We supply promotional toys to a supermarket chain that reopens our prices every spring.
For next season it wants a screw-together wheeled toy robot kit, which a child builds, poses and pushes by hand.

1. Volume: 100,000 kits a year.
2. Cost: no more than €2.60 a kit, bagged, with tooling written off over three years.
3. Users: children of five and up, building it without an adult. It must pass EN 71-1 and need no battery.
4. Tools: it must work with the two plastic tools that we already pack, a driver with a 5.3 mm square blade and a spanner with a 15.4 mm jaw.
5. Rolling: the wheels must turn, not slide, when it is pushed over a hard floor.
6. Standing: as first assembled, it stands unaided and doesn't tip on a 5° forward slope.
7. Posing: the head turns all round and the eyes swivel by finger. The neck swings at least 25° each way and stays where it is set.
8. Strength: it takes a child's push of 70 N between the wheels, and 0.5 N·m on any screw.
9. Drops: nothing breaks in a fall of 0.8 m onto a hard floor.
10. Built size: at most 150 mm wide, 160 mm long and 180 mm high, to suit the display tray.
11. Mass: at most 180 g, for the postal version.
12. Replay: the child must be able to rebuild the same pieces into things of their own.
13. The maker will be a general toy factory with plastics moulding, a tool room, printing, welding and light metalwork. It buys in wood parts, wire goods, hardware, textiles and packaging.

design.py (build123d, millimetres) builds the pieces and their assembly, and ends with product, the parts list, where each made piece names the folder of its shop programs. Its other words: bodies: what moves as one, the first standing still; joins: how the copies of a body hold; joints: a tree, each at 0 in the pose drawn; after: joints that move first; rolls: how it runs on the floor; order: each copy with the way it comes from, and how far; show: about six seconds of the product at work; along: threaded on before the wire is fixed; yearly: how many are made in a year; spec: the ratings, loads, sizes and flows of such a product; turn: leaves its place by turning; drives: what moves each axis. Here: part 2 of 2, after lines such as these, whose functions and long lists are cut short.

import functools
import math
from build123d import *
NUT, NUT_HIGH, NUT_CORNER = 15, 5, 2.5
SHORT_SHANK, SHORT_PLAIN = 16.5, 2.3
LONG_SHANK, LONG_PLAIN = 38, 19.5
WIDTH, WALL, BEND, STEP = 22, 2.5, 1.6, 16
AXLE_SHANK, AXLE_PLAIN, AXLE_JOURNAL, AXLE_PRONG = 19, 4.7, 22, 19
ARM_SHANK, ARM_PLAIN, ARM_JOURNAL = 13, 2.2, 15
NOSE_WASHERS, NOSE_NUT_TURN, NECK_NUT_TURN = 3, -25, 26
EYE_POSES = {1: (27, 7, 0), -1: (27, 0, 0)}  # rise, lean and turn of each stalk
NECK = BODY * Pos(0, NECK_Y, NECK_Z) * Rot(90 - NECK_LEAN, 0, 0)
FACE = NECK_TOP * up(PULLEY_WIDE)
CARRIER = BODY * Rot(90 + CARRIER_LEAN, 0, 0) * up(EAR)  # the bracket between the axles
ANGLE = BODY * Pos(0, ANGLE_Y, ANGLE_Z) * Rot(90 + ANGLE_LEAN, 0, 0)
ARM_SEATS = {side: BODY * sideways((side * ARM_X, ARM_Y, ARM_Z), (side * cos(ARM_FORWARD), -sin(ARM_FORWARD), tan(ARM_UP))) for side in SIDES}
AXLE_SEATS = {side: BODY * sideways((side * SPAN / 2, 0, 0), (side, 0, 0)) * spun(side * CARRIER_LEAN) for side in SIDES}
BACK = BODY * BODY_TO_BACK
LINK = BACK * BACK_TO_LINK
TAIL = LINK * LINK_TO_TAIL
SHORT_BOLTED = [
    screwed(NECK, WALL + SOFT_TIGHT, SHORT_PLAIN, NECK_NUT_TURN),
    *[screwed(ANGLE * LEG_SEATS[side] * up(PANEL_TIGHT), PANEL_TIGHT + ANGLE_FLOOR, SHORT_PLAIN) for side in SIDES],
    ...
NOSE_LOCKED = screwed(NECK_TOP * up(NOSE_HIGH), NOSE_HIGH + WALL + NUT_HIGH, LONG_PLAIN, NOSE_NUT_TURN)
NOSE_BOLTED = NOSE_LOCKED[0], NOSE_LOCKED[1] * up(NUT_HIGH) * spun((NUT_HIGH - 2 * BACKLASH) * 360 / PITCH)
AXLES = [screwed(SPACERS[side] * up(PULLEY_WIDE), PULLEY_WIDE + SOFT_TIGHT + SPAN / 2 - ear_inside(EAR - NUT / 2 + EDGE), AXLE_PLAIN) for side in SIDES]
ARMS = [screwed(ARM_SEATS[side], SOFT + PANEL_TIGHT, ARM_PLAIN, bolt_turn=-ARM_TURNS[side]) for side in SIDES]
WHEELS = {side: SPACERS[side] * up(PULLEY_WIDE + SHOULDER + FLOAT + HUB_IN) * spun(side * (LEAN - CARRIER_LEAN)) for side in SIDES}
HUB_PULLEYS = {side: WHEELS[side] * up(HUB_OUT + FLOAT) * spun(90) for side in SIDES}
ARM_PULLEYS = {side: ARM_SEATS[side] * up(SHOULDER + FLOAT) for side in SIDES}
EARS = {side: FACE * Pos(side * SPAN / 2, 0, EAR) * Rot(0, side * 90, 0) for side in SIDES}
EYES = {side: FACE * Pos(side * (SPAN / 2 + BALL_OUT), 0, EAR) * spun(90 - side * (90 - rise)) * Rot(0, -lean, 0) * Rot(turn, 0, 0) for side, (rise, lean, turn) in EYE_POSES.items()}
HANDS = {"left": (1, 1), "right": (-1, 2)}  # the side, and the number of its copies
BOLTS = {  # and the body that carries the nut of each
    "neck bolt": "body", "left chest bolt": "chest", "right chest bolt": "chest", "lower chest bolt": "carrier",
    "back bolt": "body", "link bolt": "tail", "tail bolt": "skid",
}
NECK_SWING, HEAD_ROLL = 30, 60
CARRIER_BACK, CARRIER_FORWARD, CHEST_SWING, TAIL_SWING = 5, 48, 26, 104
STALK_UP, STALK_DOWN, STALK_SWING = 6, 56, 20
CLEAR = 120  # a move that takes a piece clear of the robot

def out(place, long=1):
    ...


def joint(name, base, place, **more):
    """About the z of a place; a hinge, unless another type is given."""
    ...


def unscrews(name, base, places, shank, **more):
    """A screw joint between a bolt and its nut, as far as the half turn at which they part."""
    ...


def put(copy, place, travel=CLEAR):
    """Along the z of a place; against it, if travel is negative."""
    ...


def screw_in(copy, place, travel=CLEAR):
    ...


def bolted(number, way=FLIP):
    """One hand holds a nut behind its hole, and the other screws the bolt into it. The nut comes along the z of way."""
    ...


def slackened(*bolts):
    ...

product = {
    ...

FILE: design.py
    "bodies": {
        "body": ["Arch-1"],
        "carrier": ["U bracket-1", "Washer-5", "Nut-4", "Black nut-1", "Black nut-2", "Pulley-1", "Pulley-2"],
        "chest": ["Chest panel-1", "Angle-1", "Nut-2", "Nut-3"],
        "tail": ["Tail link-1", "Nut-6"],
        "skid": ["U bracket-3", "Washer-4", "Nut-7"],
        **{f"{hand} wheel": [f"Rim-{n}", f"Tyre-{n}"] for hand, (_, n) in HANDS.items()},
        **{f"{hand} hub pulley": [f"Pulley-{n + 2}"] for hand, (_, n) in HANDS.items()},
        **{f"{hand} arm pulley": [f"Arm pulley-{n}"] for hand, (_, n) in HANDS.items()},
        "neck": ["Neck bracket-1"],
        "head": ["U bracket-2", "Eye socket-1", "Eye socket-2", "Pulley-5", "Long bolt-1", *[f"Washer-{k + 1}" for k in range(NOSE_WASHERS)]],
        **{f"{hand} eye": [f"Eye-{n}", f"Eye lid-{n}"] for hand, (_, n) in HANDS.items()},
        **{name: [f"Short bolt-{n}"] for n, name in enumerate(BOLTS, 1)},
        **{f"{hand} axle": [f"Axle pin-{n}"] for hand, (_, n) in HANDS.items()},
        **{f"{hand} arm": [f"Arm pin-{n}"] for hand, (_, n) in HANDS.items()},
        "nose nut": ["Nut-8"],
        "lock nut": ["Nut-9"],
    },
    "joins": [
        *[[f"Tyre-{n}", f"Rim-{n}", "snap"] for n in (1, 2)],  # its lip is stretched over the flanges
        *[[f"Eye socket-{n}", "U bracket-2", "snap"] for n in (1, 2)],
        *[[f"Eye lid-{n}", f"Eye-{n}", "glue"] for n in (1, 2)],
        *[[f"Arm pulley-{n}", f"Arm pin-{n}", "snap"] for n in (1, 2)],
        *[[f"Pulley-{n + 2}", f"Axle pin-{n}", "snap"] for n in (1, 2)],
        *[[f"Rim-{n}", f"Axle pin-{n}", "snap"] for n in (1, 2)],  # over the same barbs; the hub pulley then lies between
    ],
    "joints": [
        # These five pivots are plain bolted joints: the child slackens the bolt, sets the pose, and draws the bolt tight again.
        # The carrier swings from the arch to the floor, the chest from wheel to wheel, and the tail as far as the back.
        joint("carrier", "body", AXLE_SEATS[1], range=[-CARRIER_BACK, CARRIER_FORWARD], after=slackened("left axle", "right axle"), holds_by=["Pulley-1", "Arch-1"]),
        joint("chest", "carrier", CARRIER, range=[-CHEST_SWING, CHEST_SWING], after=slackened("lower chest bolt"), holds_by=["Short bolt-4", "Chest panel-1"]),
        joint("tail", "body", LINK, range=[-TAIL_SWING, TAIL_SWING], lifted=True, after=slackened("link bolt"), holds_by=["Tail link-1", "Link strip-1"]),
        joint("skid", "tail", TAIL, lifted=True, after=slackened("tail bolt"), holds_by=["Short bolt-7", "Tail link-1"]),
        joint("neck", "body", NECK, range=[-NECK_SWING, NECK_SWING], after=slackened("neck bolt"), holds_by=["Short bolt-1", "Neck bracket-1"]),
        *[
            unscrews(name, base, places, SHORT_SHANK, **({"after": {"head": HEAD_ROLL}} if name == "neck bolt" else {}))  # the head's tab overhangs that one
            for (name, base), places in zip(BOLTS.items(), SHORT_BOLTED)
        ],
        *[unscrews(f"{hand} axle", "carrier", places, AXLE_SHANK) for hand, places in zip(HANDS, AXLES)],
        *[unscrews(f"{hand} arm", "body", places, ARM_SHANK) for hand, places in zip(HANDS, ARMS)],
        *[joint(f"{hand} wheel", f"{hand} axle", WHEELS[side]) for hand, (side, _) in HANDS.items()],
        *[joint(f"{hand} hub pulley", f"{hand} axle", HUB_PULLEYS[side]) for hand, (side, _) in HANDS.items()],
        *[joint(f"{hand} arm pulley", f"{hand} arm", ARM_PULLEYS[side]) for hand, (side, _) in HANDS.items()],
        # The head rolls all round with its bolt tight: the locked nuts keep the washers' squeeze.
        joint("head", "neck", FACE, holds_by=["Pulley-5", "Neck bracket-1"]),
        lock_nut := unscrews("lock nut", "head", NOSE_LOCKED, LONG_SHANK, axis=out(FACE, -1)),
        unscrews("nose nut", "head", NOSE_BOLTED, LONG_SHANK, axis=out(FACE, -1), after={"lock nut": lock_nut["range"][1]}),
        # A stalk swings in a cone of about 32 degrees about its socket's axis, and stands near the top of it. The ranges are two cuts through that cone
        *[
            joint(
                f"{hand} eye", "head", EYES[side] * Rot(0, 90, 0), type="ball", holds_by=[f"Eye-{n}", f"Eye socket-{n}"],
                range={"tilt": [end * STALK_SWING - EYE_POSES[side][1] for end in (-1, 1)], "lean": sorted([-side * STALK_DOWN, side * STALK_UP]), "turn": [-180, 180]},
            )
            for hand, (side, n) in HANDS.items()
        ],
    ],
    "drives": [],  # it has no motor, cell, board or cable: a child pushes it and poses it
    "rolls": {"along": [0, -1, 0], "wheels": [[f"{hand} wheel", f"Tyre-{n}"] for hand, (_, n) in HANDS.items()]},  # the skid drags behind
    "order": [
        {"put": ["Arch-1"]},
        {"group": "back", "steps": [
            {"put": ["Back panel-1"]},
            put("Link strip-1", BACK, -CLEAR),
            *bolted(5),
            put("Tail link-1", LINK, -CLEAR),
            *bolted(6),
            put("Washer-4", TAIL, -CLEAR),
            put("U bracket-3", TAIL, -CLEAR),
            *bolted(7),
        ]},
        {"put": ["@back"], "from": [0, 1, 0], "travel": CLEAR},
        *[step for side, n in HANDS.values() for step in (
            {"put": [f"Black nut-{n + 2}"], "path": [out(ARM_SEATS[side], -NUT_HIGH), [0, 0, -CLEAR]]},
            screw_in(f"Arm pin-{n}", ARM_SEATS[side]),
        )],
        put("Nut-1", NECK * Rot(90, 0, 0)),
        put("Neck bracket-1", NECK),
        screw_in("Short bolt-1", NECK),
        # The chest lies on its face, and washer, carrier and nut are stacked on it; the pocket holds the nut against the driver.
        {"group": "chest", "steps": [
            {"put": ["Chest panel-1"]},
            put("Angle-1", ANGLE, -CLEAR),
            *bolted(2),
            *bolted(3, Rot(0, -90, 0)),  # this nut slides in along its channel
            put("Washer-5", CARRIER, -CLEAR),
            put("U bracket-1", CARRIER, -CLEAR),
            *bolted(4),
        ]},
        put("@chest", CARRIER),
        # Each axle brings its spacer on its shank, and its nut is slid into the ear's channel just before.
        *[step for hand, (side, n) in HANDS.items() for step in (
            {"group": f"{hand} axle", "steps": [{"put": [f"Axle pin-{n}"]}, put(f"Pulley-{n}", AXLE_SEATS[side], -CLEAR)]},
            {"put": [f"Black nut-{n}"], "path": [out(CARRIER, -WIDTH), [0, 0, -CLEAR]]},
            screw_in(f"@{hand} axle", AXLE_SEATS[side]),
        )],
        {"group": "head", "steps": [
            {"put": ["U bracket-2"]},
            *[put(f"Eye socket-{n}", EARS[side]) for side, n in HANDS.values()],
            *[put(f"Washer-{k + 1}", FACE) for k in range(NOSE_WASHERS)],
            put("Long bolt-1", FACE),
            put("Pulley-5", FACE, -CLEAR),
        ]},
        put("@head", FACE),
        screw_in("Nut-8", FACE, -NUT),
        screw_in("Nut-9", FACE, -NUT),
        *[step for hand, (side, n) in HANDS.items() for step in (
            {"group": f"{hand} eye", "steps": [{"put": [f"Eye-{n}"]}, put(f"Eye lid-{n}", EYES[side])]},
            put(f"@{hand} eye", EARS[side]),
            put(f"Arm pulley-{n}", ARM_SEATS[side]),
            {"group": f"{hand} wheel", "steps": [{"put": [f"Rim-{n}"]}, put(f"Tyre-{n}", WHEELS[side])]},
            put(f"@{hand} wheel", WHEELS[side]),
            put(f"Pulley-{n + 2}", WHEELS[side]),
        )],
    ],
    "show": [
        {"move": {"roll": 180, "left hub pulley": 360, "right hub pulley": -360, "left arm pulley": 360, "right arm pulley": -360}, "seconds": 1.6},
        {"move": {"head": HEAD_ROLL, "left eye.lean": -STALK_DOWN, "right eye.lean": STALK_DOWN}, "seconds": 0.6},
        {"move": slackened("neck bolt", "left axle", "right axle", "link bolt"), "seconds": 0.3},
        {"move": {"neck": -NECK_SWING, "carrier": CARRIER_FORWARD / 2, "tail": TAIL_SWING / 4}, "seconds": 0.7},
        {"move": {"neck": NECK_SWING, "head": -HEAD_ROLL, "tail": -TAIL_SWING / 4, "left eye.lean": 0, "right eye.lean": 0, "left eye.turn": 45, "right eye.turn": -45}, "seconds": 0.9},
        {"move": {"neck": 0, "carrier": 0, "tail": 0}, "seconds": 0.5},
        {"move": {"neck bolt": 0, "left axle": 0, "right axle": 0, "link bolt": 0}, "seconds": 0.3},
        {"move": {"roll": 0, "head": 0, "left eye.turn": 0, "right eye.turn": 0}, "seconds": 1.2},
    ],
    # Its weight lies 9 mm behind the axles, and a ninth of it rests on the skid.
    "spec": {
        "grams": 140, "size": [135, 130, 155], "use": "toy",
        "loads": [{"on": "U bracket-1", "newtons": 70}, {"joint": "lower chest bolt", "newton_metres": 0.5}],  # a child's push, and its twist on the driver
    },
}
